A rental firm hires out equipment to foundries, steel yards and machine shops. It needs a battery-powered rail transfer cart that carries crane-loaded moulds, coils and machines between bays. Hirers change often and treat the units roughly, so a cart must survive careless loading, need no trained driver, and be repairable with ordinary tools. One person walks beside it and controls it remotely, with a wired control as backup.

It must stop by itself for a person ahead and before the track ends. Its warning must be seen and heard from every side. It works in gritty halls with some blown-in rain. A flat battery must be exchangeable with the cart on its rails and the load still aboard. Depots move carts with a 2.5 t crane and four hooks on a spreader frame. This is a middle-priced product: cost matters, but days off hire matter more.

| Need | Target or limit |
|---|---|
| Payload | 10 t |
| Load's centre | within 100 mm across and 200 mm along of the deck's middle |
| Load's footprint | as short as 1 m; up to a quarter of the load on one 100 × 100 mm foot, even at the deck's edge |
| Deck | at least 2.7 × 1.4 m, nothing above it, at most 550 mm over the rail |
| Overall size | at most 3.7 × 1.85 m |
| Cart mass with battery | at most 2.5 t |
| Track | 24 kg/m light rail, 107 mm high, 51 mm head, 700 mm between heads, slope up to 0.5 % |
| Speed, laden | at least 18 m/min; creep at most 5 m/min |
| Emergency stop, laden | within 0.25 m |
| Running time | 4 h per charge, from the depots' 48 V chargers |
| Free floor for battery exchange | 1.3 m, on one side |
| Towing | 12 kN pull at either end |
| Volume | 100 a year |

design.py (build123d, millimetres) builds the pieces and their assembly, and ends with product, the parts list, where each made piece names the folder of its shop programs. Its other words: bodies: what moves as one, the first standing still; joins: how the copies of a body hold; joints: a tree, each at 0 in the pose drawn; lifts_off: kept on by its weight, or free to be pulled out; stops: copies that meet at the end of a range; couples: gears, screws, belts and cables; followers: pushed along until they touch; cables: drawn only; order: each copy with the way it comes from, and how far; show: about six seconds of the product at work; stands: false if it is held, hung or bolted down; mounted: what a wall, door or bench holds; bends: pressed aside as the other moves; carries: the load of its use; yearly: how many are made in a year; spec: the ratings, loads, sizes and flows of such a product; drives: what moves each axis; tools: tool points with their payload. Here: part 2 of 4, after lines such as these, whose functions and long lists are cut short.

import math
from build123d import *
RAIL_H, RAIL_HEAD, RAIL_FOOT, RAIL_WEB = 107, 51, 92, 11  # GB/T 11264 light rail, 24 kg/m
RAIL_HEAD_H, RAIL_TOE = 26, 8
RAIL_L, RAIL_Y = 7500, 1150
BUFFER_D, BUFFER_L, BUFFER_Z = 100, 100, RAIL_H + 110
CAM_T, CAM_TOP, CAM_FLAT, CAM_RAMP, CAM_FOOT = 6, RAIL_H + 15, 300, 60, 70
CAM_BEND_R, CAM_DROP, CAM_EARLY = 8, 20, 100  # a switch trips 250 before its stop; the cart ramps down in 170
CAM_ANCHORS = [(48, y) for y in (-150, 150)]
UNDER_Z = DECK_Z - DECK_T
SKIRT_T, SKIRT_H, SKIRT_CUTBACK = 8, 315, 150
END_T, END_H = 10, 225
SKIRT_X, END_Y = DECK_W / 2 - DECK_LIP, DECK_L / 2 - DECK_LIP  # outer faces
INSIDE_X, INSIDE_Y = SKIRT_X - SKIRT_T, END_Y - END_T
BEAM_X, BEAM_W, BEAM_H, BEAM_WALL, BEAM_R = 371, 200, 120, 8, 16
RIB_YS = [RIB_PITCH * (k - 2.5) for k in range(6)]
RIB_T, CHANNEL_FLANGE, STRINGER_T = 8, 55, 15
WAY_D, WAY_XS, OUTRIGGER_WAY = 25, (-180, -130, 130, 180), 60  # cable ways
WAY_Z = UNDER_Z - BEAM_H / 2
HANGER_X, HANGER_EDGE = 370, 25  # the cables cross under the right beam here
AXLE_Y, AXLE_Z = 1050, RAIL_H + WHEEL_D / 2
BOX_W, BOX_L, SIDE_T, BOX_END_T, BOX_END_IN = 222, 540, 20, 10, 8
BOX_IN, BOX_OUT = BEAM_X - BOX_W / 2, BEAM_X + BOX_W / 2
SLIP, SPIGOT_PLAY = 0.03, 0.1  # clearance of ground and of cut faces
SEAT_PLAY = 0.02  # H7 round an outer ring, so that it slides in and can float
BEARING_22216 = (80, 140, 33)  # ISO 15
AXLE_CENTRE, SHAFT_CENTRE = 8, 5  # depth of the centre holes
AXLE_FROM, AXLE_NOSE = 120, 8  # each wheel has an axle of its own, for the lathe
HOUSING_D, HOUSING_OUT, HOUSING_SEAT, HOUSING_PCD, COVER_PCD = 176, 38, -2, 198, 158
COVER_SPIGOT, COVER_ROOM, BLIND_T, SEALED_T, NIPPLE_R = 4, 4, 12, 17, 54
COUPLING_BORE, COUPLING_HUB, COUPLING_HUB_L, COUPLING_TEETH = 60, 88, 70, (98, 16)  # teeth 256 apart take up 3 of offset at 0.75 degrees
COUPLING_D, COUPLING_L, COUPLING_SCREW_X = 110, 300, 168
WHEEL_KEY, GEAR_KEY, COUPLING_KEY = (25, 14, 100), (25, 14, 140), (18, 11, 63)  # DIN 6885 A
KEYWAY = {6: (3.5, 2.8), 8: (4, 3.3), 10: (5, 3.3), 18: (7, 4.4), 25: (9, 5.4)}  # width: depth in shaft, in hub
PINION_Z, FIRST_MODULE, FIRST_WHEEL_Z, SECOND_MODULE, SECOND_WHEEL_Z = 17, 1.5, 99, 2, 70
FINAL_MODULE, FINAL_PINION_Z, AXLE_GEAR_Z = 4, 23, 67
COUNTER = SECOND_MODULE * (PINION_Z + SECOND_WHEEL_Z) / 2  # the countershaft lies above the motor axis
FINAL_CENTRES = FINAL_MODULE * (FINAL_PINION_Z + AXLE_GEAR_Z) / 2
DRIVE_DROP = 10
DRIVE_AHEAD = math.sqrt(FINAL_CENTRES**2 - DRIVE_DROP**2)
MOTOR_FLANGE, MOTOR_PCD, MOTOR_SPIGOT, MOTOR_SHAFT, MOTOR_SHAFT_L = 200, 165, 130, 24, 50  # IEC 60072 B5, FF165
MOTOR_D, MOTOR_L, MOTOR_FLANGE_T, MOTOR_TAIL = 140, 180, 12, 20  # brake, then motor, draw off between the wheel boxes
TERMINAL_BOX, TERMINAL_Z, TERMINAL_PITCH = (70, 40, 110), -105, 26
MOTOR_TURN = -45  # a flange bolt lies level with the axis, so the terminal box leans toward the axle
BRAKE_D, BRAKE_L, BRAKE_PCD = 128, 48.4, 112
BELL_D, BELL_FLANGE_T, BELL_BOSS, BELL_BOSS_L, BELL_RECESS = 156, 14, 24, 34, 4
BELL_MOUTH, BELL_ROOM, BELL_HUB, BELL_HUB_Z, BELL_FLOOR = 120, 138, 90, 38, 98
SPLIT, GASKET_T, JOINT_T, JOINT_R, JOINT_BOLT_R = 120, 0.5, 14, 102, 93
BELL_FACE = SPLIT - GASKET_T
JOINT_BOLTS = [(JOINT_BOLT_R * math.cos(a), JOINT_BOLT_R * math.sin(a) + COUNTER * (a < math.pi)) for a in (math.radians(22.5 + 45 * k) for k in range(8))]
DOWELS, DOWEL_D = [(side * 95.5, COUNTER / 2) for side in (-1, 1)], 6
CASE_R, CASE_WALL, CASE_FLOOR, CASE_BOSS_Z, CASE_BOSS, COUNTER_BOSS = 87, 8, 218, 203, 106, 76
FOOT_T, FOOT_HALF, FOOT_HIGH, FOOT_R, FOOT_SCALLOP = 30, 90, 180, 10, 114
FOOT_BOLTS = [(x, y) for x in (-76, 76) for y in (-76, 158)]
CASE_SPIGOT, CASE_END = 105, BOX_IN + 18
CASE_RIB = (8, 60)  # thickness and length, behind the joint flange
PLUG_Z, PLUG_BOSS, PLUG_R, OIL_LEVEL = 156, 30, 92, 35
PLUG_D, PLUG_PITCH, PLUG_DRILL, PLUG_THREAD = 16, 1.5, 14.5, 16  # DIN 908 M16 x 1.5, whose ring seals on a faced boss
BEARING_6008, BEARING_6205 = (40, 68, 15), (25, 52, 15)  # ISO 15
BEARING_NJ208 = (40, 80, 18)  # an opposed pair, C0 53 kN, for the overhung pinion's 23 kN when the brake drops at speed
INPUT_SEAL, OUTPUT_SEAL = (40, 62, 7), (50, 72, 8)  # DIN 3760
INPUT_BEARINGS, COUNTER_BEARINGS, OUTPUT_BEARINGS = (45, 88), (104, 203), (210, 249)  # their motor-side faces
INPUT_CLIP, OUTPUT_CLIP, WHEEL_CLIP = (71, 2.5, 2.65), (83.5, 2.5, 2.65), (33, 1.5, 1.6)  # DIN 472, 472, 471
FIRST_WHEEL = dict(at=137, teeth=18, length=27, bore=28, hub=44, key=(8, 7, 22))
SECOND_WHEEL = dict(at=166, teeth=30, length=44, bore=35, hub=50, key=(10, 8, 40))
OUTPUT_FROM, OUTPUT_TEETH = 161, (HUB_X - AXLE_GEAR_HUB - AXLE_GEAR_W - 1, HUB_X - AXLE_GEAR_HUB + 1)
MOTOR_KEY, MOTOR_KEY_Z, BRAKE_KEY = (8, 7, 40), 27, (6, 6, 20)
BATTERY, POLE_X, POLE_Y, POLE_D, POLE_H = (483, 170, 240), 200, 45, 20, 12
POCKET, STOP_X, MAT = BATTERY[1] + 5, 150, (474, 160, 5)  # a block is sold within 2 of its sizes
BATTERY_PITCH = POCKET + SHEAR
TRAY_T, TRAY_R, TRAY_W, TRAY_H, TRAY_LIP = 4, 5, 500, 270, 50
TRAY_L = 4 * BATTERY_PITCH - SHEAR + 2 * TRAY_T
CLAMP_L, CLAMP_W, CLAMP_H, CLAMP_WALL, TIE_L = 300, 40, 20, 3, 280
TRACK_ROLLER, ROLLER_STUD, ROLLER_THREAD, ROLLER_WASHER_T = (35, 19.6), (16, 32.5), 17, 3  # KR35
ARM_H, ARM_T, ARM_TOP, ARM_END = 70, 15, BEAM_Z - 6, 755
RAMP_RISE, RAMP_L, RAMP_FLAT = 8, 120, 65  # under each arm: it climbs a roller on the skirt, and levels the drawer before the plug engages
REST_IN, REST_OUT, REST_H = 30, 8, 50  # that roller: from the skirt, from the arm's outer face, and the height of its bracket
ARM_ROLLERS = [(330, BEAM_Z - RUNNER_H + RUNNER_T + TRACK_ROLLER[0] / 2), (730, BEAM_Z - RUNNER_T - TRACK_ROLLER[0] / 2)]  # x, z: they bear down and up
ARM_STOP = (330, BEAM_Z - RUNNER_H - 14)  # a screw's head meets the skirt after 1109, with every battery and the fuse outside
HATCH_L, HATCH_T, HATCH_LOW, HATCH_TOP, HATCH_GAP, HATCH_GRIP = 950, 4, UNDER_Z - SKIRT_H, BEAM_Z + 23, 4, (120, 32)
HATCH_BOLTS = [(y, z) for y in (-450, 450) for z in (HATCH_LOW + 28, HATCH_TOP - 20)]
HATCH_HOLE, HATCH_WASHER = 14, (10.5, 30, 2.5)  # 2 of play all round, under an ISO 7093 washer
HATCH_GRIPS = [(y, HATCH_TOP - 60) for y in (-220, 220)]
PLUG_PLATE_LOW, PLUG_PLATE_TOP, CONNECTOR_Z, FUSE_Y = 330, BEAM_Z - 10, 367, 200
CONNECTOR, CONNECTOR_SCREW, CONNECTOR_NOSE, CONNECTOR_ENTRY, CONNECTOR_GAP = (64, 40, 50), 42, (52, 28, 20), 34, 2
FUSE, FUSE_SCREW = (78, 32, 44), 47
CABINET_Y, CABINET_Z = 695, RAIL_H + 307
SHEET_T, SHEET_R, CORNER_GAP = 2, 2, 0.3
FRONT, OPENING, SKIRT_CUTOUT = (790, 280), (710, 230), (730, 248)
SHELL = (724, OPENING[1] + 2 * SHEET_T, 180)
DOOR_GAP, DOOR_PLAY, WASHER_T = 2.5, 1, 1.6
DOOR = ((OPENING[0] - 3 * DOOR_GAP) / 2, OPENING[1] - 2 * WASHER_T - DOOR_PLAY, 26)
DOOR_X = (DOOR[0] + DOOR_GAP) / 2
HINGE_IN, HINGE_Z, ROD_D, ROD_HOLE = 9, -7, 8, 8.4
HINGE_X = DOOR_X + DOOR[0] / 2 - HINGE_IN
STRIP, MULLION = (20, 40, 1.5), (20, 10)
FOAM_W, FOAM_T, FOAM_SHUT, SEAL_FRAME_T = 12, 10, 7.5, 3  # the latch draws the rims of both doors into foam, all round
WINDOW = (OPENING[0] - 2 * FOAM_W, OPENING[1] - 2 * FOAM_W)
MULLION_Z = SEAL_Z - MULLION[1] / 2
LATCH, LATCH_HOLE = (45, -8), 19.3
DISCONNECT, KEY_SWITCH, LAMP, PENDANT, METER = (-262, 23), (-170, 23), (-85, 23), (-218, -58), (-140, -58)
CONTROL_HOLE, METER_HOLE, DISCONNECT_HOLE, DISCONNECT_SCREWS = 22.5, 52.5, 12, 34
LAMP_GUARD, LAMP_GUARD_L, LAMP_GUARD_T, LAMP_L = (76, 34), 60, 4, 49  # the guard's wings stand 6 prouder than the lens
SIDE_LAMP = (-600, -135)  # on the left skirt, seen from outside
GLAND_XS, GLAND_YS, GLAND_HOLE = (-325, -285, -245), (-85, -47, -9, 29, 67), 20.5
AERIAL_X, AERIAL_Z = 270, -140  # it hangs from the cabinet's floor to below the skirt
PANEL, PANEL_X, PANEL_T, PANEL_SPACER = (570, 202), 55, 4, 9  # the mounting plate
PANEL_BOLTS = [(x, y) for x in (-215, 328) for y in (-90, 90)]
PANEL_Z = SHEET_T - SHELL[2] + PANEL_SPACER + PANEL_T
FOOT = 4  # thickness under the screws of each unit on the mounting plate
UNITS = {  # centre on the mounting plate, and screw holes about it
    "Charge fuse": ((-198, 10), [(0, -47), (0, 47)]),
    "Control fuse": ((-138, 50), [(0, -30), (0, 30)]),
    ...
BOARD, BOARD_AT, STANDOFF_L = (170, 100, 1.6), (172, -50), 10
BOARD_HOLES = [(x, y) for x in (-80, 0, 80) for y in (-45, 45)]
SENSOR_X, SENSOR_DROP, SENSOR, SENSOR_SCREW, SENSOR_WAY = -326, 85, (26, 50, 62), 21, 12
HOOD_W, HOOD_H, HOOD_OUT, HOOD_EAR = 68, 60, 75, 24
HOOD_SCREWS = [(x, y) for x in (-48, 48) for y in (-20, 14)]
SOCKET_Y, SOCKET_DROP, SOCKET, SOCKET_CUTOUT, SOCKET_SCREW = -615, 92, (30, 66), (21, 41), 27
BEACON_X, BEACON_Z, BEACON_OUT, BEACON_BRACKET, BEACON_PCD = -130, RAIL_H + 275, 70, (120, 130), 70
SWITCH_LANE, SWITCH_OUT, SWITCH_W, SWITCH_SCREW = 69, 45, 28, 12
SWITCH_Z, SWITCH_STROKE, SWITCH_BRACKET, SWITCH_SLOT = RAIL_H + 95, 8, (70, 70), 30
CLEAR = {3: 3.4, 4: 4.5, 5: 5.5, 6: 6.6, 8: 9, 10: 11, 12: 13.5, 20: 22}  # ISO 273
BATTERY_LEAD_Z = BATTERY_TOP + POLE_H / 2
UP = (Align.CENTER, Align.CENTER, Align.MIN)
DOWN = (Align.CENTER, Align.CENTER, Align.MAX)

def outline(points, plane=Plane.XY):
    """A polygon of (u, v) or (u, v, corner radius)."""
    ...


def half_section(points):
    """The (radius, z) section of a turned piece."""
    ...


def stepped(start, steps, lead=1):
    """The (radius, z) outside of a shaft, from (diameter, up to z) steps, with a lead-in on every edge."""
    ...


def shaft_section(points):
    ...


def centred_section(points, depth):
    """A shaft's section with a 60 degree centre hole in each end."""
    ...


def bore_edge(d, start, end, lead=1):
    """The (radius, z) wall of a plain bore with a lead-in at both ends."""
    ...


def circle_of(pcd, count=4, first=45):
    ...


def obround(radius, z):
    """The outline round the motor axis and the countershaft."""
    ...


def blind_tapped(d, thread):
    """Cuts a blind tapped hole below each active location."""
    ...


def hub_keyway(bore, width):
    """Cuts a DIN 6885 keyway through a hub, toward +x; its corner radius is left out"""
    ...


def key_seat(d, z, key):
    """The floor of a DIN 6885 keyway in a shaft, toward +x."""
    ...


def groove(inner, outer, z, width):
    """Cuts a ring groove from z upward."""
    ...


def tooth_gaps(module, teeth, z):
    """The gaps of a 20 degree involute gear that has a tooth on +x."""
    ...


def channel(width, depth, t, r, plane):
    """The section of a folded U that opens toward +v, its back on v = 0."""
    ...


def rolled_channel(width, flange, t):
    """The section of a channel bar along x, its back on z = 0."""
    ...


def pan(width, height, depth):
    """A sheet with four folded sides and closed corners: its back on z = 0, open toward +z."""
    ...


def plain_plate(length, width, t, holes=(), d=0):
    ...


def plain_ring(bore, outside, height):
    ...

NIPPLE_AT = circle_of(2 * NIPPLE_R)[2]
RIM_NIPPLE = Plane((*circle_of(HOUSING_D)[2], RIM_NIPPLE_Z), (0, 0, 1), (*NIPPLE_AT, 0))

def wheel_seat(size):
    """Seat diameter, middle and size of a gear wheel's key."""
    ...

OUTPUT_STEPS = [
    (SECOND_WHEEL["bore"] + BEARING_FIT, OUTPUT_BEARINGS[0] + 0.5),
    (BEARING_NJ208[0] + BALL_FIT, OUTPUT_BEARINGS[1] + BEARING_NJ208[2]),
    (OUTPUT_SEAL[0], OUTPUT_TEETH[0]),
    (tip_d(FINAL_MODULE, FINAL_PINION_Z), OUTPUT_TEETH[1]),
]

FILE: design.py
def make_output_shaft():
    with BuildPart() as shaft:
        revolve(centred_section(stepped(OUTPUT_FROM, OUTPUT_STEPS, 0.5), SHAFT_CENTRE), Axis.Z)
        groove(WHEEL_CLIP[0], BEARING_NJ208[0], SECOND_WHEEL["at"] - WHEEL_CLIP[2], WHEEL_CLIP[2])
        extrude(key_seat(*wheel_seat(SECOND_WHEEL)), 10, mode=Mode.SUBTRACT)
        extrude(tooth_gaps(FINAL_MODULE, FINAL_PINION_Z, OUTPUT_TEETH[0]), OUTPUT_TEETH[1] - OUTPUT_TEETH[0], mode=Mode.SUBTRACT)
    return shaft.part


COUNTER_SPACER = (BEARING_6205[0] + 0.2, 32, FIRST_WHEEL["at"] - COUNTER_BEARINGS[0] - BEARING_6205[2])
OUTPUT_SPACER = (BEARING_NJ208[0] + 0.2, 50, OUTPUT_BEARINGS[1] - OUTPUT_BEARINGS[0] - BEARING_NJ208[2])


def spacer(bore, outside, length):
    with BuildPart() as sleeve:
        revolve(half_section([*stepped(0, [(outside, length)], 0.5), *bore_edge(bore, 0, length, 0.5)[::-1]]), Axis.Z)
    return sleeve.part


def make_counter_spacer():
    return spacer(*COUNTER_SPACER)


def make_output_spacer():
    return spacer(*OUTPUT_SPACER)


# ---------------------------------------------------------------- gear case
INPUT_SEAT, COUNTER_SEAT, OUTPUT_SEAT = (size[1] + SEAT_PLAY for size in (BEARING_6008, BEARING_6205, BEARING_NJ208))
COUNTER_FLOAT, POCKET_RELIEF = 0.2, (44, 2)
DOWEL_TIGHT, DOWEL_FREE = DOWEL_D - 0.01, DOWEL_D + 0.02
MOTOR_RECESS = MOTOR_SPIGOT + SPIGOT_PLAY
INPUT_SHOULDER = INPUT_BEARINGS[1] + BEARING_6008[2]
OUTPUT_SHOULDER = OUTPUT_BEARINGS[1] + BEARING_NJ208[2]
BELL_POCKET = BELL_FACE - COUNTER_BEARINGS[0] + COUNTER_FLOAT
CASE_POCKET = COUNTER_BEARINGS[1] + BEARING_6205[2] + COUNTER_FLOAT - CASE_BOSS_Z
MOTOR_THREAD = 22
MOTOR_BOLTS = circle_of(MOTOR_PCD, first=45 + MOTOR_TURN)
PLUG_FACES = [  # drain, oil level, breather
    Plane((0, -PLUG_R, PLUG_Z), (1, 0, 0), (0, -1, 0)),
    Plane((-PLUG_R, OIL_LEVEL, PLUG_Z), (0, 1, 0), (-1, 0, 0)),
    Plane((0, COUNTER + PLUG_R, PLUG_Z), (1, 0, 0), (0, 1, 0)),
]


def counter_pocket(depth):
    """Cuts the blind seat of a countershaft bearing below the active location; only the outer ring meets its floor."""
    Cylinder(COUNTER_SEAT / 2, depth, align=DOWN, mode=Mode.SUBTRACT)
    Cylinder(POCKET_RELIEF[0] / 2, depth + POCKET_RELIEF[1], align=DOWN, mode=Mode.SUBTRACT)
    Cone(COUNTER_SEAT / 2, COUNTER_SEAT / 2 + 0.5, 0.5, align=DOWN, mode=Mode.SUBTRACT)


def bell_body(stock=0):
    """The outside of the motor bell, with stock on its two faces."""
    joint = BELL_FACE - JOINT_T
    with BuildPart() as body:
        revolve(shaft_section([(MOTOR_FLANGE / 2, -stock), (MOTOR_FLANGE / 2, BELL_FLANGE_T), (BELL_D / 2, BELL_FLANGE_T, 8), (BELL_D / 2, joint, 4), (BELL_D / 2 + 5, joint), (BELL_D / 2 + 5, BELL_FACE)]), Axis.Z)
        extrude(obround(JOINT_R, joint), JOINT_T + stock)
        with Locations(*MOTOR_BOLTS):
            Cylinder(BELL_BOSS / 2, BELL_BOSS_L, align=UP)
        with Locations((0, COUNTER, BELL_FACE)):
            Cylinder(COUNTER_BOSS / 2, BELL_POCKET + 10, align=DOWN)
    return body.part


def bell_room(start):
    """The cored hollow round the hub of the input bearings, as (radius, z)."""
    return [(BELL_MOUTH / 2, start), (BELL_MOUTH / 2, BELL_BOSS_L, 5), (BELL_ROOM / 2, BELL_BOSS_L + 12, 5), (BELL_ROOM / 2, BELL_FLOOR - 8, 6), (BELL_HUB / 2, BELL_FLOOR - 8, 6), (BELL_HUB / 2, BELL_HUB_Z)]


def make_motor_bell():
    seat, seal = INPUT_SEAT / 2, INPUT_SEAL[1] / 2
    bore = [(seat + 0.5, BELL_HUB_Z), (seat, BELL_HUB_Z + 0.5), (seat, INPUT_SHOULDER), (seal, INPUT_SHOULDER), (seal, BELL_FACE - 1), (seal + 1, BELL_FACE)]
    with BuildPart() as bell:
        add(bell_body())
        revolve(shaft_section([*bell_room(0), *bore]), Axis.Z, mode=Mode.SUBTRACT)
        Cylinder(MOTOR_RECESS / 2, BELL_RECESS, align=UP, mode=Mode.SUBTRACT)
        Cone(MOTOR_RECESS / 2 + 0.5, MOTOR_RECESS / 2, 0.5, align=UP, mode=Mode.SUBTRACT)
        groove(2 * seal, INPUT_CLIP[0], INPUT_BEARINGS[0] - INPUT_CLIP[2], INPUT_CLIP[2])
        with Locations(*[Plane((x, y, 0), z_dir=(0, 0, -1)) for x, y in MOTOR_BOLTS]):
            blind_tapped(10, MOTOR_THREAD)
        with Locations((0, COUNTER, BELL_FACE)):
            counter_pocket(BELL_POCKET)
        with Locations(*[(x, y, BELL_FACE) for x, y in JOINT_BOLTS]):
            Cylinder(CLEAR[8] / 2, JOINT_T, align=DOWN, mode=Mode.SUBTRACT)
        with Locations(*[(x, y, BELL_FACE) for x, y in DOWELS]):
            Cylinder(DOWEL_FREE / 2, JOINT_T, align=DOWN, mode=Mode.SUBTRACT)
    return bell.part


def case_foot(z):
    """The outline of the foot, hollowed where the axle's bearing housing stands."""
    with BuildSketch(Plane.XY.offset(z)) as foot:
        with Locations((0, (FOOT_HIGH - FOOT_HALF) / 2)):
            RectangleRounded(2 * FOOT_HALF, FOOT_HIGH + FOOT_HALF, FOOT_R)
        with Locations((DRIVE_AHEAD, DRIVE_DROP)):
            Circle(FOOT_SCALLOP, mode=Mode.SUBTRACT)
    return foot.sketch


def case_body(stock=0):
    """The outside of the gear case, with stock on its two faces, its spigot and the seats of its plugs."""
    (rib_t, rib_l), flange = CASE_RIB, SPLIT + JOINT_T
    with BuildPart() as body:
        extrude(obround(JOINT_R, SPLIT - stock), JOINT_T + stock)
        extrude(obround(CASE_R, SPLIT), BOX_IN - FOOT_T - SPLIT)
        fillet(body.faces().filter_by(Plane.XY).sort_by(Axis.Z)[1].inner_wires()[0].edges(), 2)
        extrude(outline([(2 - JOINT_R, flange), (2 - CASE_R, flange), (2 - CASE_R, flange + rib_l)], Plane.XZ), rib_t / 2, both=True)
        extrude(case_foot(BOX_IN - FOOT_T), FOOT_T + stock)
        revolve(shaft_section(stepped(BOX_IN - 2, [(CASE_SPIGOT - SPIGOT_PLAY + 2 * stock, CASE_END + stock)])), Axis.Z)
        with Locations(*[face.offset(stock) for face in PLUG_FACES]):
            Cylinder(PLUG_BOSS / 2, 12 + stock, align=DOWN)
    return body.part


def case_room(start):
    """The cored oil room, with the bosses of the two bearings on its floor; 1 l of ISO VG 220, up to the level plug, reach both meshes."""
    with BuildPart() as room:
        extrude(obround(CASE_R - CASE_WALL, start), CASE_FLOOR - start)
        fillet(room.edges().group_by(Axis.Z)[-1], 5)
        for y, boss in ((0, CASE_BOSS), (COUNTER, COUNTER_BOSS)):
            with Locations((0, y, CASE_BOSS_Z)):
                Cylinder(boss / 2, 20, align=UP, mode=Mode.SUBTRACT)
        fillet(room.faces().sort_by(Axis.Z)[-1].inner_wires()[0].edges(), 3)
    return room.part


def make_gear_case():
    seat, seal = OUTPUT_SEAT / 2, OUTPUT_SEAL[1] / 2
    bore = [(seat + 0.5, CASE_BOSS_Z), (seat, CASE_BOSS_Z + 0.5), (seat, OUTPUT_SHOULDER), (seal, OUTPUT_SHOULDER), (seal, CASE_END - 1), (seal + 1, CASE_END)]
    with BuildPart() as case:
        add(case_body())
        add(case_room(SPLIT), mode=Mode.SUBTRACT)
        revolve(shaft_section(bore), Axis.Z, mode=Mode.SUBTRACT)
        groove(2 * seal, OUTPUT_CLIP[0], OUTPUT_BEARINGS[0] - OUTPUT_CLIP[2], OUTPUT_CLIP[2])
        with Locations(Plane((0, COUNTER, CASE_BOSS_Z), z_dir=(0, 0, -1))):
            counter_pocket(CASE_POCKET)
        with Locations(*[(x, y, SPLIT) for x, y in JOINT_BOLTS]):
            Cylinder(8 / 2, JOINT_T, align=UP, mode=Mode.SUBTRACT)
        with Locations(*[(x, y, SPLIT) for x, y in DOWELS]):
            Cylinder(DOWEL_TIGHT / 2, JOINT_T, align=UP, mode=Mode.SUBTRACT)
        with Locations(*[(x, y, BOX_IN) for x, y in FOOT_BOLTS]):
            Cylinder(CLEAR[10] / 2, FOOT_T, align=DOWN, mode=Mode.SUBTRACT)
        with Locations(*PLUG_FACES):
            Cylinder(PLUG_D / 2, 20, align=DOWN, mode=Mode.SUBTRACT)
        with Locations((0, COUNTER, BOX_IN)):  # a drift backs the countershaft up while its wheel is pressed on
            Cylinder(PLUG_D / 2, PLUG_THREAD, align=DOWN, mode=Mode.SUBTRACT)
            Cylinder(PLUG_DRILL / 2, BOX_IN - CASE_BOSS_Z, align=DOWN, mode=Mode.SUBTRACT)
    return case.part


def make_case_gasket():
    with BuildPart() as gasket:
        extrude(obround(JOINT_R, 0), GASKET_T)
        extrude(obround(CASE_R - CASE_WALL, 0), GASKET_T, mode=Mode.SUBTRACT)
        with Locations(*JOINT_BOLTS):
            Hole(CLEAR[8] / 2)
        with Locations(*DOWELS):
            Hole(CLEAR[DOWEL_D] / 2)
    return gasket.part


# ---------------------------------------------------------------- battery drawer: it rolls out through the left skirt, and unplugs itself
TIE_HOLES = [(0, end * BATTERY_PITCH) for end in (-1, 1)]


def make_battery_tray():
    bend = TRAY_R + TRAY_T
    with BuildPart() as tray:
        extrude(channel(TRAY_L, TRAY_H, TRAY_T, TRAY_R, Plane.YZ), TRAY_W / 2 - bend, both=True)
        extrude(channel(TRAY_W, TRAY_LIP, TRAY_T, TRAY_R, Plane.XZ), TRAY_L / 2 - bend, both=True)
        with Locations(*TIE_HOLES):
            Hole(CLEAR[10] / 2)
    return tray.part


def make_tray_arm():
    low, ramp = ARM_TOP - ARM_H, RAMP_FLAT - SKIRT_X
    with BuildPart() as arm:
        extrude(outline([(-SKIRT_X, ARM_TOP), (-SKIRT_X, low - RAMP_RISE), (ramp, low - RAMP_RISE, 100), (ramp + RAMP_L, low), (ARM_END, low, 10), (ARM_END, ARM_TOP, 10)]), ARM_T)
        with Locations(*ARM_ROLLERS):
            Hole(ROLLER_STUD[0] / 2)
        with Locations(ARM_STOP):
            Hole(10 / 2)
    return arm.part


def make_roller_bracket():
    half = REST_H / 2
    with BuildPart() as bracket:
        extrude(outline([(-REST_IN, half), (-REST_IN, -half), (half, -half, 15), (half, half, 15)]), ARM_T)
        Hole(ROLLER_STUD[0] / 2)
    return bracket.part


def make_battery_hatch():
    with BuildPart() as hatch:
        with BuildSketch():
            with Locations((0, (HATCH_LOW + HATCH_TOP) / 2)):
                RectangleRounded(HATCH_L, HATCH_TOP - HATCH_LOW, 8)
            with Locations(*HATCH_GRIPS):
                SlotOverall(*HATCH_GRIP, mode=Mode.SUBTRACT)
        extrude(amount=HATCH_T)
        with Locations(*HATCH_BOLTS):
            Hole(HATCH_HOLE / 2)
    return hatch.part


END_POLE_Y = 1.5 * BATTERY_PITCH + POLE_Y
PLUG_PLATE_WAYS = [(end * END_POLE_Y, BATTERY_LEAD_Z) for end in (-1, 1)]
PLUG_PLATE_TAPS = {
    5: [(side * CONNECTOR_SCREW, CONNECTOR_Z) for side in (-1, 1)],
    4: [(FUSE_Y + side * FUSE_SCREW, CONNECTOR_Z) for side in (-1, 1)],
}


def make_plug_plate():
    with BuildPart() as plate:
        with Locations((0, (PLUG_PLATE_LOW + PLUG_PLATE_TOP) / 2)):
            Box(TRAY_L, PLUG_PLATE_TOP - PLUG_PLATE_LOW, RIB_T, align=UP)
        with Locations(*PLUG_PLATE_WAYS):
            Hole(WAY_D / 2)
        for thread, places in PLUG_PLATE_TAPS.items():
            with Locations(*places):
                Hole(thread / 2)
    return plate.part


def make_battery_mat():
    return plain_plate(*MAT)


def make_battery_clamp():
    """It rocks on its tie rod, and so presses two batteries alike."""
    with BuildPart() as clamp:
        extrude(rolled_channel(CLAMP_W, CLAMP_H, CLAMP_WALL), CLAMP_L / 2, both=True)
        Hole(CLEAR[10] / 2)
    return clamp.part


# ---------------------------------------------------------------- cabinet
GLANDS = [(x, y) for x in GLAND_XS for y in GLAND_YS]
SHELL_WALL_HOLES = [(-HINGE_X, HINGE_Z), (0, MULLION_Z), (HINGE_X, HINGE_Z)]  # x, and z from the skirt
AERIAL_HOLE = Plane((AERIAL_X, -SHELL[1] / 2, AERIAL_Z + SHELL[2]), (1, 0, 0), (0, -1, 0))


def make_cabinet_shell():
    """Its corner seams are welded shut; the beads are left out"""
    with BuildPart() as shell:
        add(pan(*SHELL))
        with Locations(*GLANDS):
            Hole(GLAND_HOLE / 2)
        with Locations(*PANEL_BOLTS):
            Hole(CLEAR[6] / 2)
        with Locations(*[Plane((x, 0, z + SHELL[2]), z_dir=(0, 1, 0)) for x, z in SHELL_WALL_HOLES]):
            Hole(CLEAR[5] / 2)
        with Locations(AERIAL_HOLE):
            Hole(GLAND_HOLE / 2, SHEET_T)
    return shell.part


def make_seal_frame():
    """One half of the ledge behind the doors, from the mullion to the shell's end."""
    start, end, inner = MULLION[0] / 2 + DOOR_PLAY / 2, SHELL[0] / 2 - SHEET_T, WINDOW[0] / 2
    half = [(start, WINDOW[1] / 2), (start, OPENING[1] / 2), (end, OPENING[1] / 2)]
    with BuildPart() as frame:
        extrude(outline([(inner, WINDOW[1] / 2), *half, *[(x, -y) for x, y in half[::-1]], (inner, -WINDOW[1] / 2)]), SEAL_FRAME_T, dir=(0, 0, 1))
    return frame.part


def make_cabinet_frame():
    with BuildPart() as frame:
        with BuildSketch():
            RectangleRounded(*FRONT, 2)
            Rectangle(*OPENING, mode=Mode.SUBTRACT)
        extrude(amount=SHEET_T)
    return frame.part


def door_holes(side, holes):
    """Holes given from the cabinet's middle, as seen from inside the door on that side."""
    return [(DOOR_X - side * x, side * y, d) for (x, y), d in holes]


DISCONNECT_BOLTS = [(DISCONNECT[0] + side * DISCONNECT_SCREWS, DISCONNECT[1]) for side in (-1, 1)]
CONTROL_DOOR_HOLES = door_holes(-1, [(DISCONNECT, DISCONNECT_HOLE), *[(p, CLEAR[5]) for p in DISCONNECT_BOLTS], *[(p, CONTROL_HOLE) for p in (KEY_SWITCH, LAMP, PENDANT)], (METER, METER_HOLE)])
ACCESS_DOOR_HOLES = door_holes(1, [(LATCH, LATCH_HOLE)])
DOOR_HINGE = (HINGE_IN - DOOR[0] / 2, SHEET_T - HINGE_Z)


def door(holes):
    with BuildPart() as leaf:
        add(pan(*DOOR))
        with Locations(Plane((DOOR_HINGE[0], 0, DOOR_HINGE[1]), z_dir=(0, 1, 0))):
            Hole(ROD_HOLE / 2)
        for x, y, d in holes:
            with Locations((x, y)):
                Hole(d / 2)
    return leaf.part


def make_control_door():
    return door(CONTROL_DOOR_HOLES)


def make_access_door():
    return door(ACCESS_DOOR_HOLES)


def make_door_strip():
    """By this tab the latched door holds the control door shut."""
    return plain_plate(*STRIP)


def make_lamp_guard():
    """Its wings stand over and under the lens."""
    with BuildPart() as guard:
        extrude(channel(*LAMP_GUARD, LAMP_GUARD_T, LAMP_GUARD_T, Plane.YZ), LAMP_GUARD_L / 2, both=True)
        Hole(CONTROL_HOLE / 2)
    return guard.part


POST_THREAD = 12
POST_ENDS = [Plane((0, 0, end * OPENING[1] / 2), z_dir=(0, 0, end)) for end in (-1, 1)]


def make_mullion():
    with BuildPart() as bar:
        Box(*MULLION, OPENING[1])
        with Locations(*POST_ENDS):
            blind_tapped(5, POST_THREAD)
    return bar.part


ROD_OUTSIDE = stepped(-OPENING[1] / 2, [(ROD_D, OPENING[1] / 2)], 0.3)


def make_hinge_rod():
    with BuildPart() as rod:
        revolve(shaft_section(ROD_OUTSIDE), Axis.Z)
        with Locations(*POST_ENDS):
            blind_tapped(5, POST_THREAD)
    return rod.part


PANEL_TAPS = {
    4: [(cx + x, cy + y) for (cx, cy), holes in UNITS.values() for x, y in holes],
    3: [(BOARD_AT[0] + x, BOARD_AT[1] + y) for x, y in BOARD_HOLES],
}


def make_mounting_plate():
    with BuildPart() as plate:
        with BuildSketch():
            with Locations((PANEL_X, 0)):
                RectangleRounded(*PANEL, 5)
        extrude(amount=PANEL_T)
        with Locations(*PANEL_BOLTS):
            Hole(CLEAR[6] / 2)
        for thread, places in PANEL_TAPS.items():
            with Locations(*places):
                Hole(thread / 2)
    return plate.part


def make_relay_board():
    return plain_plate(*BOARD, BOARD_HOLES, 3.2)


# ---------------------------------------------------------------- sensor hood and track cam
HOOD_RELIEF = 2  # between the bend of the roof and the bend of an ear


def make_sensor_hood():
    w, t, r, bend = HOOD_W / 2, SHEET_T, SHEET_R, SHEET_R + SHEET_T
    roof = Plane((0, HOOD_H / 2, bend), (1, 0, 0), (0, 0, -1))
    ear = [(w - t, bend + 1), (w - t, 0, bend), (w + HOOD_EAR, 0), (w + HOOD_EAR, t), (w, t, r), (w, bend + 1)]
    with BuildPart() as hood:
        extrude(outline(ear, Plane.XZ.offset(HOOD_H / 2)), HOOD_H - bend - HOOD_RELIEF, dir=(0, 1, 0))
        mirror(about=Plane.YZ)
        extrude(channel(HOOD_W, HOOD_H, t, r, roof), HOOD_OUT - bend, dir=(0, 0, 1))
        with Locations(*HOOD_SCREWS):
            Hole(CLEAR[5] / 2)
    return hood.part


def make_track_cam():
    t, half = CAM_T / 2, CAM_FLAT / 2 + CAM_RAMP
    with BuildPart() as cam:
        extrude(outline([(-t, CAM_TOP), (-t, 0, CAM_BEND_R + CAM_T), (CAM_FOOT, 0), (CAM_FOOT, CAM_T), (t, CAM_T, CAM_BEND_R), (t, CAM_TOP)], Plane.XZ), half, both=True)
        for end in (-1, 1):  # ramps for the roller
            extrude(outline([(end * half, CAM_TOP - CAM_DROP), (end * half, CAM_TOP), (end * CAM_FLAT / 2, CAM_TOP)], Plane.YZ), CAM_T, both=True, mode=Mode.SUBTRACT)
        with Locations(*CAM_ANCHORS):
            Hole(CLEAR[12] / 2)
    return cam.part


# ---------------------------------------------------------------- bought: fasteners
HEX = {5: (8, 3.5, 4.7), 6: (10, 4, 5.2), 8: (13, 5.3, 6.8), 10: (16, 6.4, 8.4), 12: (18, 7.5, 10.8), 20: (30, 12.5, 18)}  # across flats, head, nut
LOCK_RING = {5: 1.5, 10: 3}  # the nylon insert of an ISO 7040 nut
CAP = {5: (8.5, 4), 6: (10, 5), 8: (13, 6), 10: (16, 8), 12: (18, 10)}  # head, socket
PAN = {3: (5.6, 2.4), 4: (8, 3.1), 5: (9.5, 3.7)}  # head and its height


def hexagon(across_flats, z=0):
    with BuildSketch(Plane.XY.offset(z)) as sketch:
        RegularPolygon(across_flats / 2, 6, major_radius=False)
    return sketch.sketch


def shank(d, length):
    return shaft_section([(d / 2 - 0.5, -length), (d / 2, 0.5 - length), (d / 2, 0)])


def hex_bolt(d, length):
    with BuildPart() as bolt:
        revolve(shank(d, length), Axis.Z)
        extrude(hexagon(HEX[d][0]), HEX[d][1])
    return bolt.part


def cap_screw(d, length):
    with BuildPart() as screw:
        revolve(shank(d, length), Axis.Z)
        Cylinder(CAP[d][0] / 2, d, align=UP)
        extrude(hexagon(CAP[d][1], d), -d / 2, mode=Mode.SUBTRACT)
    return screw.part


def pan_screw(d, length):
    head, height = PAN[d]
    with BuildPart() as screw:
        revolve(shank(d, length), Axis.Z)
        revolve(shaft_section([(head / 2, 0), (head / 2, height, height / 2)]), Axis.Z)
        with Locations((0, 0, height)):
            Box(d, d / 5, height / 2, align=DOWN, mode=Mode.SUBTRACT)
            Box(d / 5, d, height / 2, align=DOWN, mode=Mode.SUBTRACT)
    return screw.part


def set_screw(d, length):
    with BuildPart() as screw:
        revolve(shank(d, length), Axis.Z)
        extrude(hexagon(d / 2), -length / 3, mode=Mode.SUBTRACT)
    return screw.part

def nut(d, across_flats, height, flange=0):
    with BuildPart() as part:
        extrude(hexagon(across_flats), height)
        if flange:
            Cylinder(flange / 2, 1.1, align=UP)
        Hole(d / 2)
    return part.part


def lock_nut(d):
    across_flats, _, height = HEX[d]
    with BuildPart() as part:
        extrude(hexagon(across_flats), height)
        Cylinder(across_flats / 2 - 0.5, height + LOCK_RING[d], align=UP)
        Hole(d / 2)
    return part.part


def pin(d, length, start=0):
    with BuildPart() as part:
        revolve(shaft_section(stepped(start, [(d, start + length)], 0.6)), Axis.Z)
    return part.part


def make_weld_stud():
    with BuildPart() as stud:
        revolve(shaft_section([(3.75, 0), (3.75, 1), (2.7, 1), (2.7, 2), (3, 2), (3, 19.4), (2.4, 20)]), Axis.Z)
    return stud.part


def make_standoff():
    with BuildPart() as standoff:
        extrude(hexagon(5.5), STANDOFF_L)
        revolve(shank(3, 6), Axis.Z)
        with Locations((0, 0, STANDOFF_L)):
            Hole(3 / 2, 7)
    return standoff.part


def parallel_key(width, height, length):
    with BuildPart() as key:
        with BuildSketch():
            SlotOverall(length, width)
        extrude(amount=height)
    return key.part


def circlip(inner, outer, t, gap):
    with BuildPart() as ring:
        add(plain_ring(inner, outer, t))
        Box(gap, outer, t, align=(Align.CENTER, Align.MAX, Align.MIN), mode=Mode.SUBTRACT)
    return ring.part


def make_grease_nipple():
    with BuildPart() as nipple:
        revolve(shank(6, 5.5), Axis.Z)
        extrude(hexagon(7), 3)
        revolve(shaft_section([(3, 3), (2.45, 4.4), (2.45, 5.8), (3.25, 6.8), (3.25, 7.9), (1.6, 10.5)]), Axis.Z)
    return nipple.part


def make_oil_plug():
    with BuildPart() as plug:
        revolve(shank(PLUG_D, 12), Axis.Z)
        Cylinder(21 / 2, 3, align=UP)
        extrude(hexagon(8, 3), -7.5, mode=Mode.SUBTRACT)
    return plug.part


def make_drift_plug():
    with BuildPart() as plug:
        revolve(shank(PLUG_D, 10), Axis.Z)
        extrude(hexagon(8), -5, mode=Mode.SUBTRACT)
    return plug.part


def make_breather():
    with BuildPart() as breather:
        revolve(shank(PLUG_D, 10), Axis.Z)
        extrude(hexagon(22), 7)
        revolve(shaft_section([(6, 7), (6, 10), (10, 10), (10, 18, 3)]), Axis.Z)
    return breather.part


# ---------------------------------------------------------------- bought: bearings and seals
def race_d(size):
    """Where the turning half of a bearing meets the standing one."""
    return size[0] + (size[1] - size[0]) * (0.6 if size is BEARING_22216 else 0.32)


def raceway(size, play=0):
    r, width, land = race_d(size) / 2 + play, size[2], 3 - play
    return [(r, 0), (r, land), (r + 1.5, land), (r + 1.5, width - land), (r, width - land), (r, width)]


def inner_ring(size):
    bore, _, width = size
    with BuildPart() as ring:
        revolve(half_section([*raceway(size), *bore_edge(bore, 0, width)[::-1]]), Axis.Z)
    return ring.part


def outer_ring(size):
    _, outside, width = size
    with BuildPart() as ring:
        revolve(half_section([*stepped(0, [(outside, width)]), *raceway(size, 0.03)[::-1]]), Axis.Z)
    return ring.part


def lip_seal(bore, outside, width):
    """Air side on z = 0; the lip is drawn as it sits on the shaft."""
    r, h = bore / 2, (outside - bore) / 2
    ring = [(0.93, 0), (1, 0.1), (1, 0.9), (0.93, 1), (0.76, 1), (0.72, 0.28)]
    lip = [(0.3, 0.28), (0.25, 0.42), (0.36, 0.6), (0.36, 0.88), (0.23, 0.95), (0.002, 0.72), (0.205, 0.28), (0.22, 0)]
    with BuildPart() as seal:
        revolve(half_section([*[(r + a * h, b * width) for a, b in ring], *[(r + a * width, b * width) for a, b in lip]]), Axis.Z)
    return seal.part


def make_track_roller():
    (d, width), (stud, length) = TRACK_ROLLER, ROLLER_STUD
    with BuildPart() as roller:
        revolve(shank(stud, length), Axis.Z)
        revolve(shaft_section(stepped(0, [(27.6, 0.8), (d, width - 0.8), (27.6, width)], 0.6)), Axis.Z)
        extrude(hexagon(8, width), -6, mode=Mode.SUBTRACT)
    return roller.part


def make_coupling_hub():
    teeth, width = COUPLING_TEETH
    outside = stepped(AXLE_FROM, [(teeth, AXLE_FROM + width), (COUPLING_HUB, AXLE_FROM + COUPLING_HUB_L)])
    with BuildPart() as hub:
        revolve(half_section([*outside, *bore_edge(COUPLING_BORE, AXLE_FROM, AXLE_FROM + COUPLING_HUB_L)[::-1]]), Axis.Z)
        hub_keyway(COUPLING_BORE, COUPLING_KEY[0])
        with Locations(Plane((COUPLING_HUB / 2, 0, COUPLING_SCREW_X), z_dir=(1, 0, 0))):
            Hole(10 / 2, COUPLING_HUB / 2)  # a set screw on the key
    return hub.part


def make_axle_coupling():
    teeth, half, lip = COUPLING_TEETH[0] / 2, COUPLING_L / 2, COUPLING_L / 2 - 10
    bore = [(COUPLING_HUB / 2 + 0.5, half), (COUPLING_HUB / 2 + 0.5, lip), (teeth, lip), (teeth, AXLE_FROM - 4), (COUPLING_HUB / 2, AXLE_FROM - 4)]
    with BuildPart() as sleeve:
        revolve(half_section([*stepped(-half, [(COUPLING_D, half)], 2), *bore, *[(r, -z) for r, z in bore[::-1]]]), Axis.Z)
    return sleeve.part


# ---------------------------------------------------------------- bought: track
def rail_section():
    head, foot, web, neck = RAIL_HEAD / 2, RAIL_FOOT / 2, RAIL_WEB / 2, RAIL_H - RAIL_HEAD_H
    half = [(foot, 0), (foot, RAIL_TOE, 3), (web, 17, 6), (web, neck, 6), (head, neck + 5, 2), (head, RAIL_H, 10)]
    return outline([*half, *[(-p[0], *p[1:]) for p in half[::-1]]], Plane.XZ)


def make_rail():
    with BuildPart() as rail:
        extrude(rail_section(), RAIL_L / 2, both=True)
    return rail.part


def make_rail_stop():
    """The buffer's face is on y = 0."""
    with BuildPart() as stop:
        with Locations((0, BUFFER_L + 130, RAIL_H + 15)):
            Box(100, 260, 70, align=DOWN)
        extrude(rail_section(), 400, both=True, mode=Mode.SUBTRACT)
        top = BUFFER_Z + BUFFER_D / 2 + 5
        extrude(outline([(BUFFER_L, RAIL_H + 10), (BUFFER_L, top), (BUFFER_L + 30, top), (BUFFER_L + 250, RAIL_H + 10)], Plane.YZ), 20, both=True)
        with Locations(Plane((0, 0, BUFFER_Z), z_dir=(0, 1, 0))):
            Cylinder(BUFFER_D / 2, BUFFER_L + 10, align=UP)
        for side in (-1, 1):  # clamp bolts
            with Locations(*[Plane((side * 50, BUFFER_L + y, RAIL_H - 35), z_dir=(side, 0, 0)) for y in (50, 130, 210)]):
                add(nut(1, 24, 10))
    return stop.part


# ---------------------------------------------------------------- bought: motor and brake
MAGNETS, MAGNETS_Z = 75, (-140, -40)
BRAKE_DISC, BRAKE_HUB = 9, 34
MOTOR_TERMINALS = [(0, MOTOR_D / 2 + TERMINAL_BOX[1] + 5, TERMINAL_Z + TERMINAL_PITCH * (k - 1.5)) for k in range(4)]  # Hall sensors, U, V, W
MOTOR_VENT = Plane((*circle_of(MOTOR_D - 3, 1, 203 - MOTOR_TURN)[0], TERMINAL_Z), (0, 0, 1), (*circle_of(2, 1, 203 - MOTOR_TURN)[0], 0))
BRAKE_TAPS = circle_of(BRAKE_PCD, 3, 90 - MOTOR_TURN)
BRAKE_LEAD = (25, 59, 34)


def make_motor_stator():
    with BuildPart() as stator:
        revolve(shaft_section(stepped(-MOTOR_L, [(MOTOR_D, -MOTOR_L + 32), (MOTOR_D - 3, -MOTOR_FLANGE_T - 22), (MOTOR_D, -MOTOR_FLANGE_T), (MOTOR_FLANGE, 0), (MOTOR_SPIGOT - SLIP, 3.5)])), Axis.Z)
        with Locations((0, MOTOR_D / 2 + TERMINAL_BOX[1] / 2 - 10, TERMINAL_Z)):
            Box(TERMINAL_BOX[0], TERMINAL_BOX[1] + 20, TERMINAL_BOX[2])
        with Locations(*[Plane(p, z_dir=(0, 1, 0)) for p in MOTOR_TERMINALS]):
            Cylinder(11, 10, align=DOWN)
        with Locations(MOTOR_VENT):
            Cylinder(5, 8)
        revolve(shaft_section(stepped(-MOTOR_L, [(MOTOR_TAIL + 0.06, MAGNETS_Z[0] - 0.05), (MAGNETS + 1, MAGNETS_Z[1] + 0.05), (MOTOR_SHAFT + 0.06, 4)], 0)), Axis.Z, mode=Mode.SUBTRACT)
        with Locations(*circle_of(MOTOR_PCD)):
            Cylinder(12 / 2, 2 * MOTOR_FLANGE_T, mode=Mode.SUBTRACT)
        with Locations(*[(x, y, -MOTOR_L) for x, y in BRAKE_TAPS]):
            Cylinder(6 / 2, 15, align=UP, mode=Mode.SUBTRACT)
    return stator.part


BRAKE_SEAT = (MOTOR_TAIL, -MOTOR_L - BRAKE_KEY[2] / 2, BRAKE_KEY)
MOTOR_SEAT = (MOTOR_SHAFT, MOTOR_KEY_Z, MOTOR_KEY)


def make_motor_rotor():
    with BuildPart() as rotor:
        revolve(shaft_section(stepped(-MOTOR_L - BRAKE_KEY[2] - 2, [(MOTOR_TAIL, MAGNETS_Z[0]), (MAGNETS, MAGNETS_Z[1]), (MOTOR_SHAFT, MOTOR_SHAFT_L)])), Axis.Z)
        for seat in (MOTOR_SEAT, BRAKE_SEAT):
            extrude(key_seat(*seat), 8, mode=Mode.SUBTRACT)
    return rotor.part


def make_brake_body():
    with BuildPart() as body:
        revolve(shaft_section(stepped(BRAKE_DISC, [(BRAKE_D - 1, 16), (BRAKE_D, BRAKE_L)])), Axis.Z)
        with Locations(*circle_of(BRAKE_PCD, 3, 90)):
            Cylinder(10 / 2, BRAKE_DISC, align=UP)
            Hole(6.4 / 2)
        Hole(BRAKE_HUB / 2 + 0.05)
        with Locations(Plane((0, BRAKE_D / 2 - 2, 24), z_dir=(0, 1, 0))):  # hand release
            Cylinder(5, 70, align=UP)
    return body.part


def make_brake_rotor():
    with BuildPart() as rotor:
        Cylinder(50, BRAKE_DISC, align=UP)
        Cylinder(BRAKE_HUB / 2, BRAKE_KEY[2], align=UP)
        Hole(MOTOR_TAIL / 2)
        hub_keyway(MOTOR_TAIL, BRAKE_KEY[0])
    return rotor.part


# ---------------------------------------------------------------- bought: electrics
POLES = {  # terminals of the units on the mounting plate, about each one's centre
    "Charge fuse": [(0, -26, 36), (0, 26, 36)],
    "Control fuse": [(0, -16, 30), (0, 16, 30)],
    "Contactor": [(-13, 12, 70), (13, 12, 70), (0, -16, 62)],
    "Controller": [*[(22 * k, 50, 66) for k in range(-2, 3)], (20, -50, 62), (-30, -50, 62)],  # plus, minus, U, V, W, control, Hall sensors
    "Precharge resistor": [(0, -16, 34), (0, 16, 34)],
    "Converter": [(-20, 0, 42), (20, 0, 42)],
    "Receiver": [(-40, -15, 58), (-40, 22, 58)],
}


def unit(name, foot, case, pole):
    """A unit on the mounting plate: its foot, its case and its terminals."""
    with BuildPart() as part:
        Box(*foot, FOOT, align=UP)
        Box(*case, align=UP)
        chamfer(part.edges().group_by(Axis.Z)[-1], 2)
        with Locations(*POLES[name]):
            Cylinder(pole / 2, 18, align=DOWN)
        with Locations(*UNITS[name][1]):
            Hole(CLEAR[4] / 2)
    return part.part


def make_charge_fuse():
    return unit("Charge fuse", (36, 110), (30, 78, 24), 8)


def make_control_fuse():
    return unit("Control fuse", (22, 72), (18, 48, 22), 6)


def make_contactor():
    return unit("Contactor", (50, 84), (46, 54, 58), 8)


def make_controller():
    return unit("Controller", (120, 180), (116, 146, 54), 12)


def make_precharge_resistor():
    return unit("Precharge resistor", (48, 50), (27, 48, 26), 5)


def make_converter():
    return unit("Converter", (110, 60), (80, 58, 36), 10)


def make_receiver():
    return unit("Receiver", (160, 70), (125, 68, 50), 10)


def make_battery():
    with BuildPart() as battery:
        Box(*BATTERY, align=UP)
        fillet(battery.edges().filter_by(Axis.Z), 8)
        with Locations(*[(POLE_X, side * POLE_Y, BATTERY[2]) for side in (-1, 1)]):
            Cylinder(POLE_D / 2, POLE_H, align=UP)
    return battery.part


def make_pole_boot():
    """Its cable leaves toward +x."""
    with BuildPart() as boot:
        revolve(shaft_section([(15, 0), (15, POLE_H + 4, 3)]), Axis.Z)
        Box(30, 16, POLE_H + 2, align=(Align.MIN, Align.CENTER, Align.MIN))
        Cylinder(POLE_D / 2 - 0.2, POLE_H, align=UP, mode=Mode.SUBTRACT)
        with Locations(Plane((0, 0, POLE_H / 2), z_dir=(1, 0, 0))):
            Cylinder(9.2 / 2, 30, align=UP, mode=Mode.SUBTRACT)
    return boot.part


def footed(case, screw, clear):
    """A closed case on a foot, with a screw at each end."""
    with BuildPart() as part:
        Box(2 * screw + 16, case[1], FOOT, align=UP)
        Box(*case, align=UP)
        chamfer(part.edges().group_by(Axis.Z)[-1], 2)
        with Locations((-screw, 0), (screw, 0)):
            Hole(clear / 2)
    return part.part


def make_fuse():
    return footed(FUSE, FUSE_SCREW, CLEAR[4])


CONNECTOR_PINS, CONNECTOR_PIN = (-13, 13), (8, 16)
SOCKET_H = HANGER_X - TRAY_W / 2 - RIB_T - CONNECTOR[2] - CONNECTOR_GAP


def make_battery_plug():
    """Its live contacts lie deep in two narrow holes."""
    with BuildPart() as plug:
        add(footed(CONNECTOR, CONNECTOR_SCREW, CLEAR[5]))
        with Locations((0, 0, CONNECTOR[2])):
            Box(*CONNECTOR_NOSE, align=UP)
        chamfer(plug.edges().group_by(Axis.Z)[-1], 4)  # the lead-in, which the floating socket follows
        with Locations(*[(x, 0, CONNECTOR[2] + CONNECTOR_NOSE[2]) for x in CONNECTOR_PINS]):
            Hole(CONNECTOR_PIN[0] / 2, CONNECTOR_PIN[1] + 2)
    return plug.part


def make_battery_socket():
    width, height, depth = CONNECTOR_NOSE
    with BuildPart() as socket:
        add(footed((*CONNECTOR[:2], SOCKET_H), CONNECTOR_SCREW, CLEAR[5]))
        with Locations((0, 0, SOCKET_H)):
            Box(width + 0.6, height + 0.6, depth, align=DOWN, mode=Mode.SUBTRACT)
        with Locations(*[(x, 0, SOCKET_H - depth) for x in CONNECTOR_PINS]):
            Cylinder(CONNECTOR_PIN[0] / 2, CONNECTOR_PIN[1], align=UP)
    return socket.part


DISCONNECT_POLES = [(-18, 0, -95), (18, 0, -95), (0, -22, -85)]


def make_disconnect():
    with BuildPart() as switch:
        with Locations((0, 0, -SHEET_T)):
            Box(2 * DISCONNECT_SCREWS + 14, 44, 8, align=DOWN)
            Box(56, 60, 78, align=DOWN)
        with Locations(*DISCONNECT_POLES):
            Cylinder(4, 18, align=UP)
        Cylinder(10 / 2, 2 * 24)
        with Locations(*[(side * DISCONNECT_SCREWS, 0, -SHEET_T) for side in (-1, 1)]):
            Cylinder(5 / 2, 8, align=DOWN, mode=Mode.SUBTRACT)
    return switch.part


def make_disconnect_knob():
    with BuildPart() as knob:
        revolve(shaft_section([(13, 10), (13, 26), (28, 30, 1), (28, 42, 6), (12, 46)]), Axis.Z)
        Cylinder(10 / 2, 24, align=UP, mode=Mode.SUBTRACT)
    return knob.part


def panel_device(head, hole, depth):
    """A control that goes through the door from the front and takes a ring nut behind."""
    with BuildPart() as device:
        revolve(shaft_section([(hole / 2, -depth), (hole / 2, 0), *head]), Axis.Z)
    return device.part


def make_key_switch():
    with BuildPart() as switch:
        add(panel_device([(15, 0), (15, 9, 2), (9.5, 9), (9.5, 13)], 22, 45))
        with Locations((0, 0, 13)):
            Box(2.5, 20, 20, align=UP)
    return switch.part


def make_lamp():
    return panel_device([(28, 0), (28, 24, 10)], 22, LAMP_L)


def make_pendant_socket():
    return panel_device([(16, 0), (16, 3), (12, 3), (12, 18, 2)], 22, 45)


def make_charge_meter():
    return panel_device([(29, 0), (29, 6, 2), (24, 6), (24, 4)], 52, 45)


def make_latch_body():
    with BuildPart() as body:
        with BuildSketch():
            SlotOverall(86, 24, rotation=90)
        extrude(amount=4)
        Cylinder(19 / 2, 30, align=DOWN)
        Hole(12.1 / 2)
    return body.part


CAM_Z = MULLION_Z - MULLION[1] / 2 - SHEET_T  # the latch's cam, from the door's face
LATCH_CAM_T, LATCH_RAMP = 4, (2.6, 7)


def make_latch_handle():
    with BuildPart() as handle:
        with BuildSketch(Plane.XY.offset(4)):
            SlotOverall(76, 16, rotation=90)
        extrude(amount=6)
        revolve(shaft_section([(4, CAM_Z - LATCH_CAM_T - 1), (4, CAM_Z), (6, CAM_Z), (6, 4)]), Axis.Z)
    return handle.part


def make_latch_cam():
    with BuildPart() as cam:
        with BuildSketch(Plane.XY.offset(CAM_Z)):
            with Locations((4 - LATCH[0] / 2, 0)):
                SlotOverall(LATCH[0] + 12, 18)
        extrude(amount=-LATCH_CAM_T)
        chamfer(cam.edges().group_by(Axis.Z)[-1], *LATCH_RAMP)  # the ramp that draws the door in
        Hole(8 / 2)
    return cam.part


def make_door_foam():
    with BuildPart() as foam:
        with BuildSketch():
            Rectangle(*OPENING)
            Rectangle(*WINDOW, mode=Mode.SUBTRACT)
            Rectangle(FOAM_W, OPENING[1])
        extrude(amount=FOAM_T)
    return foam.part


def make_gland():
    with BuildPart() as gland:
        revolve(shaft_section([(10, -9), (10, 0), (11, 0), (11, 18), (12, 18), (12, 27, 4)]), Axis.Z)
        extrude(hexagon(25), 6.5)
        extrude(hexagon(25, 7.5), 10)
        Hole(9.2 / 2)  # as tightened on the thickest cable
    return gland.part


def make_grommet():
    r = WAY_D / 2
    with BuildPart() as grommet:
        revolve(half_section([(9, -2.5), (r + 3, -2.5), (r + 3, 0), (r, 0), (r, RIB_T), (r + 1, RIB_T), (r - 1, RIB_T + 4), (9, RIB_T + 4)]), Axis.Z)
    return grommet.part


AERIAL_COLLAR, AERIAL_STUD = 5, 9


def make_aerial_socket():
    with BuildPart() as socket:
        add(panel_device([(13, 0), (13, AERIAL_COLLAR)], 20, 9))
        with Locations((0, 0, AERIAL_COLLAR)):
            Hole(8 / 2, AERIAL_STUD + 2)
    return socket.part


def make_aerial():
    return panel_device([(9, 0), (9, 12, 2), (6, 12), (4, 110, 3)], 8, AERIAL_STUD)


def make_sensor():
    with BuildPart() as sensor:
        Box(*SENSOR, align=UP)
        fillet(sensor.edges().filter_by(Axis.Z), 4)
        Box(2 * SENSOR_SCREW + 10, 20, 3, align=UP)
        with Locations(*[(side * SENSOR_SCREW, 0) for side in (-1, 1)]):
            Hole(CLEAR[4] / 2)
        with Locations((0, 12, SENSOR[2])):  # the receiver's window
            Hole(8, 2)
    return sensor.part


def make_sensor_lens():
    with BuildPart() as lens:
        revolve(shaft_section([(11, 0), (11, 9, 7)]), Axis.Z)
    return lens.part


SOCKET_POCKET, SOCKET_POCKETS = (13, 14), [(0, side * 8.5, 3) for side in (-1, 1)]


def make_charging_socket():
    with BuildPart() as socket:
        with BuildSketch():
            RectangleRounded(*SOCKET, 3)
        extrude(amount=3)
        Box(SOCKET_CUTOUT[0] - 2, SOCKET_CUTOUT[1] - 2, 48, align=DOWN)
        with Locations(*SOCKET_POCKETS):
            Box(*SOCKET_POCKET, 20, align=DOWN, mode=Mode.SUBTRACT)
        with Locations(*[(0, side * SOCKET_SCREW) for side in (-1, 1)]):
            Hole(CLEAR[4] / 2)
    return socket.part


def make_socket_cap():
    with BuildPart() as cap:
        with BuildSketch(Plane.XY.offset(3)):
            RectangleRounded(SOCKET[0] - 8, 2 * SOCKET_SCREW - 12, 3)
        extrude(amount=3)
        with Locations(*SOCKET_POCKETS):
            Box(SOCKET_POCKET[0] + 0.4, SOCKET_POCKET[1] + 0.4, 8, align=DOWN)
    return cap.part


BEACON_BASE = 55


def make_beacon():
    with BuildPart() as base:
        Cylinder(48, BEACON_BASE, align=DOWN)
        with Locations(*circle_of(BEACON_PCD, 3, 90)):
            Cylinder(5 / 2, 12, align=DOWN, mode=Mode.SUBTRACT)
    return base.part


def make_beacon_dome():
    with BuildPart() as dome:
        revolve(half_section([(45, -BEACON_BASE), (42, -140, 25), (0, -140), (0, -137), (39, -137, 22), (42, -BEACON_BASE)]), Axis.Z)
    return dome.part


ROLLER_D, ROLLER_LOW = 16, CAM_TOP - 5 - SWITCH_Z


def make_limit_switch():
    with BuildPart() as switch:
        with Locations((0, 0, -10)):
            Box(SWITCH_W, 40, 70)
        with Locations((0, 0, -45)):
            Box(22, 22, 12, align=DOWN)
        with Locations((0, 0, -57)):
            Cylinder(10.1 / 2, 20 + SWITCH_STROKE, align=UP, mode=Mode.SUBTRACT)
        with Locations(*[Plane((0, side * SWITCH_SCREW, 0), z_dir=(1, 0, 0)) for side in (-1, 1)]):
            Hole(CLEAR[5] / 2)
    return switch.part


def make_switch_plunger():
    with BuildPart() as plunger:
        with Locations(Plane((0, 0, ROLLER_LOW + ROLLER_D / 2), z_dir=(1, 0, 0))):
            Cylinder(ROLLER_D / 2, 18)
        with Locations((0, 0, -37)):
            Cylinder(10 / 2, -37 - ROLLER_LOW - ROLLER_D / 2, align=DOWN)
    return plunger.part


# ---------------------------------------------------------------- where each copy stands
X, Y, Z = Vector(1, 0, 0), Vector(0, 1, 0), Vector(0, 0, 1)
FLIP, HALF_TURN = Rot(180, 0, 0), Rot(0, 0, 180)


def at(origin, x_dir, z_dir):
    return Plane(origin, x_dir, z_dir).location


def up(z):
    return Pos(0, 0, z)


def spread(frames, points, z=0, then=Location()):
    return [frame * Pos(x, y, z) * then for frame in frames for x, y in points]


def on(frames, place):
    return [frame * place for frame in frames]


def on_seat(d, z, key):
    """A key in its shaft's keyway."""
    return at((d / 2 - KEYWAY[key[0]][0], 0, z), Z, X)


def meshed(angle, teeth, other_teeth, toward):
    """The angle of a gear that lies in that direction from one at this angle and meshes with it."""
    return toward + 180 + 180 / other_teeth - (angle - toward) * teeth / other_teeth


SIDES = (1, -1)
CORNERS = [(side, end) for end in (-1, 1) for side in SIDES]  # right front (driven), left front, right rear, left rear
ENDS = [turn * at((0, -INSIDE_Y, UNDER_Z), X, -Y) for turn in (Location(), HALF_TURN)]
SKIRTS = [at((side * INSIDE_X, 0, UNDER_Z), side * Y, side * X) for side in SIDES]
BEAMS = [turn * at((-BEAM_X, 0, WAY_Z), -Y, Z) for turn in (Location(), HALF_TURN)]
CROSSES = [at((0, y - RIB_T / 2 * way, WAY_Z), X, way * Y) for y in RIB_YS for way in [math.copysign(1, -y)]]
BOXES = [at((side * BEAM_X, end * AXLE_Y, AXLE_Z), Y, Z) for side, end in CORNERS]  # x along the rails
AXLES = [at((0, end * AXLE_Y, AXLE_Z), Z, side * X) for side, end in CORNERS]  # z outward from the middle, keyways up
INNER = [at((side * BOX_IN, end * AXLE_Y, AXLE_Z), Z, -side * X) for side, end in CORNERS]
OUTER = on(AXLES, up(BOX_OUT))
HOUSINGS = [frame for pair in zip(INNER, OUTER) for frame in pair]
COVERS = on(HOUSINGS, up(HOUSING_OUT))
SEALED, BLIND = (0, 2), (1, 3, 4, 5, 6, 7)  # the housings with each kind of cover: only the driven axles pass through theirs
COVER_FACES = [frame * up(SEALED_T if n in SEALED else BLIND_T) for n, frame in enumerate(COVERS)]
SEAL_COVERS = [COVERS[0] * Rot(0, 0, -90), COVERS[2]]  # both nipples point down and to the rear
NIPPLES = [SEAL_COVERS[n // 2] * RIM_NIPPLE.location if n in SEALED else face * Pos(*NIPPLE_AT) for n, face in enumerate(COVER_FACES)]
BOX_SIDES = [at((side * BEAM_X + x, end * AXLE_Y, AXLE_Z), Y, X) for side, end in CORNERS for x in (-BOX_W / 2, BOX_W / 2 - SIDE_T)]

DRIVE = at((0, -AXLE_Y - DRIVE_AHEAD, AXLE_Z - DRIVE_DROP), Y, X)
OUTPUT_ANGLE = meshed(90, AXLE_GEAR_Z, FINAL_PINION_Z, 180 + math.degrees(math.asin(DRIVE_DROP / FINAL_CENTRES)))
COUNTER_ANGLE = meshed(OUTPUT_ANGLE, SECOND_WHEEL_Z, PINION_Z, 90)
INPUT_ANGLE = meshed(COUNTER_ANGLE, FIRST_WHEEL_Z, PINION_Z, -90)
OUTPUT, INPUT = DRIVE * Rot(0, 0, OUTPUT_ANGLE), DRIVE * Rot(0, 0, INPUT_ANGLE)
COUNTER_AXIS = DRIVE * Pos(0, COUNTER)
COUNTERSHAFT = COUNTER_AXIS * Rot(0, 0, COUNTER_ANGLE)
STATOR = DRIVE * Rot(0, 0, MOTOR_TURN)
BRAKE = DRIVE * up(-MOTOR_L) * Rot(0, 180, 0)

CABINET = at((SKIRT_X, CABINET_Y, CABINET_Z), Y, X)
DOOR_FACE = CABINET * up(SHEET_T)
DOOR_DROP = DOOR[1] / 2 + WASHER_T - OPENING[1] / 2  # the doors rest on their lower washers
DOORS = [DOOR_FACE * at((side * DOOR_X, DOOR_DROP, 0), -side * X, -Z) for side in (-1, 1)]
ON_DOOR = DOOR_FACE * Pos(0, DOOR_DROP)
HINGES = [CABINET * at((side * HINGE_X, 0, HINGE_Z), X, Y) for side in (-1, 1)]
BACK = CABINET * up(-SHELL[2])
ON_PANEL = CABINET * up(PANEL_Z)
ON_BOARD = ON_PANEL * Pos(*BOARD_AT, STANDOFF_L)
SENSORS = on(ENDS, Pos(SENSOR_X, -SENSOR_DROP, END_T))
BEACONS = [turn * Pos(BEACON_X, INSIDE_Y - BEACON_OUT, BEACON_Z) for turn in (Location(), HALF_TURN)]  # far and near
LAMPS = [ON_DOOR * Pos(*LAMP), SKIRTS[1] * Pos(*SIDE_LAMP, SKIRT_T)]  # each lamp sits on its guard
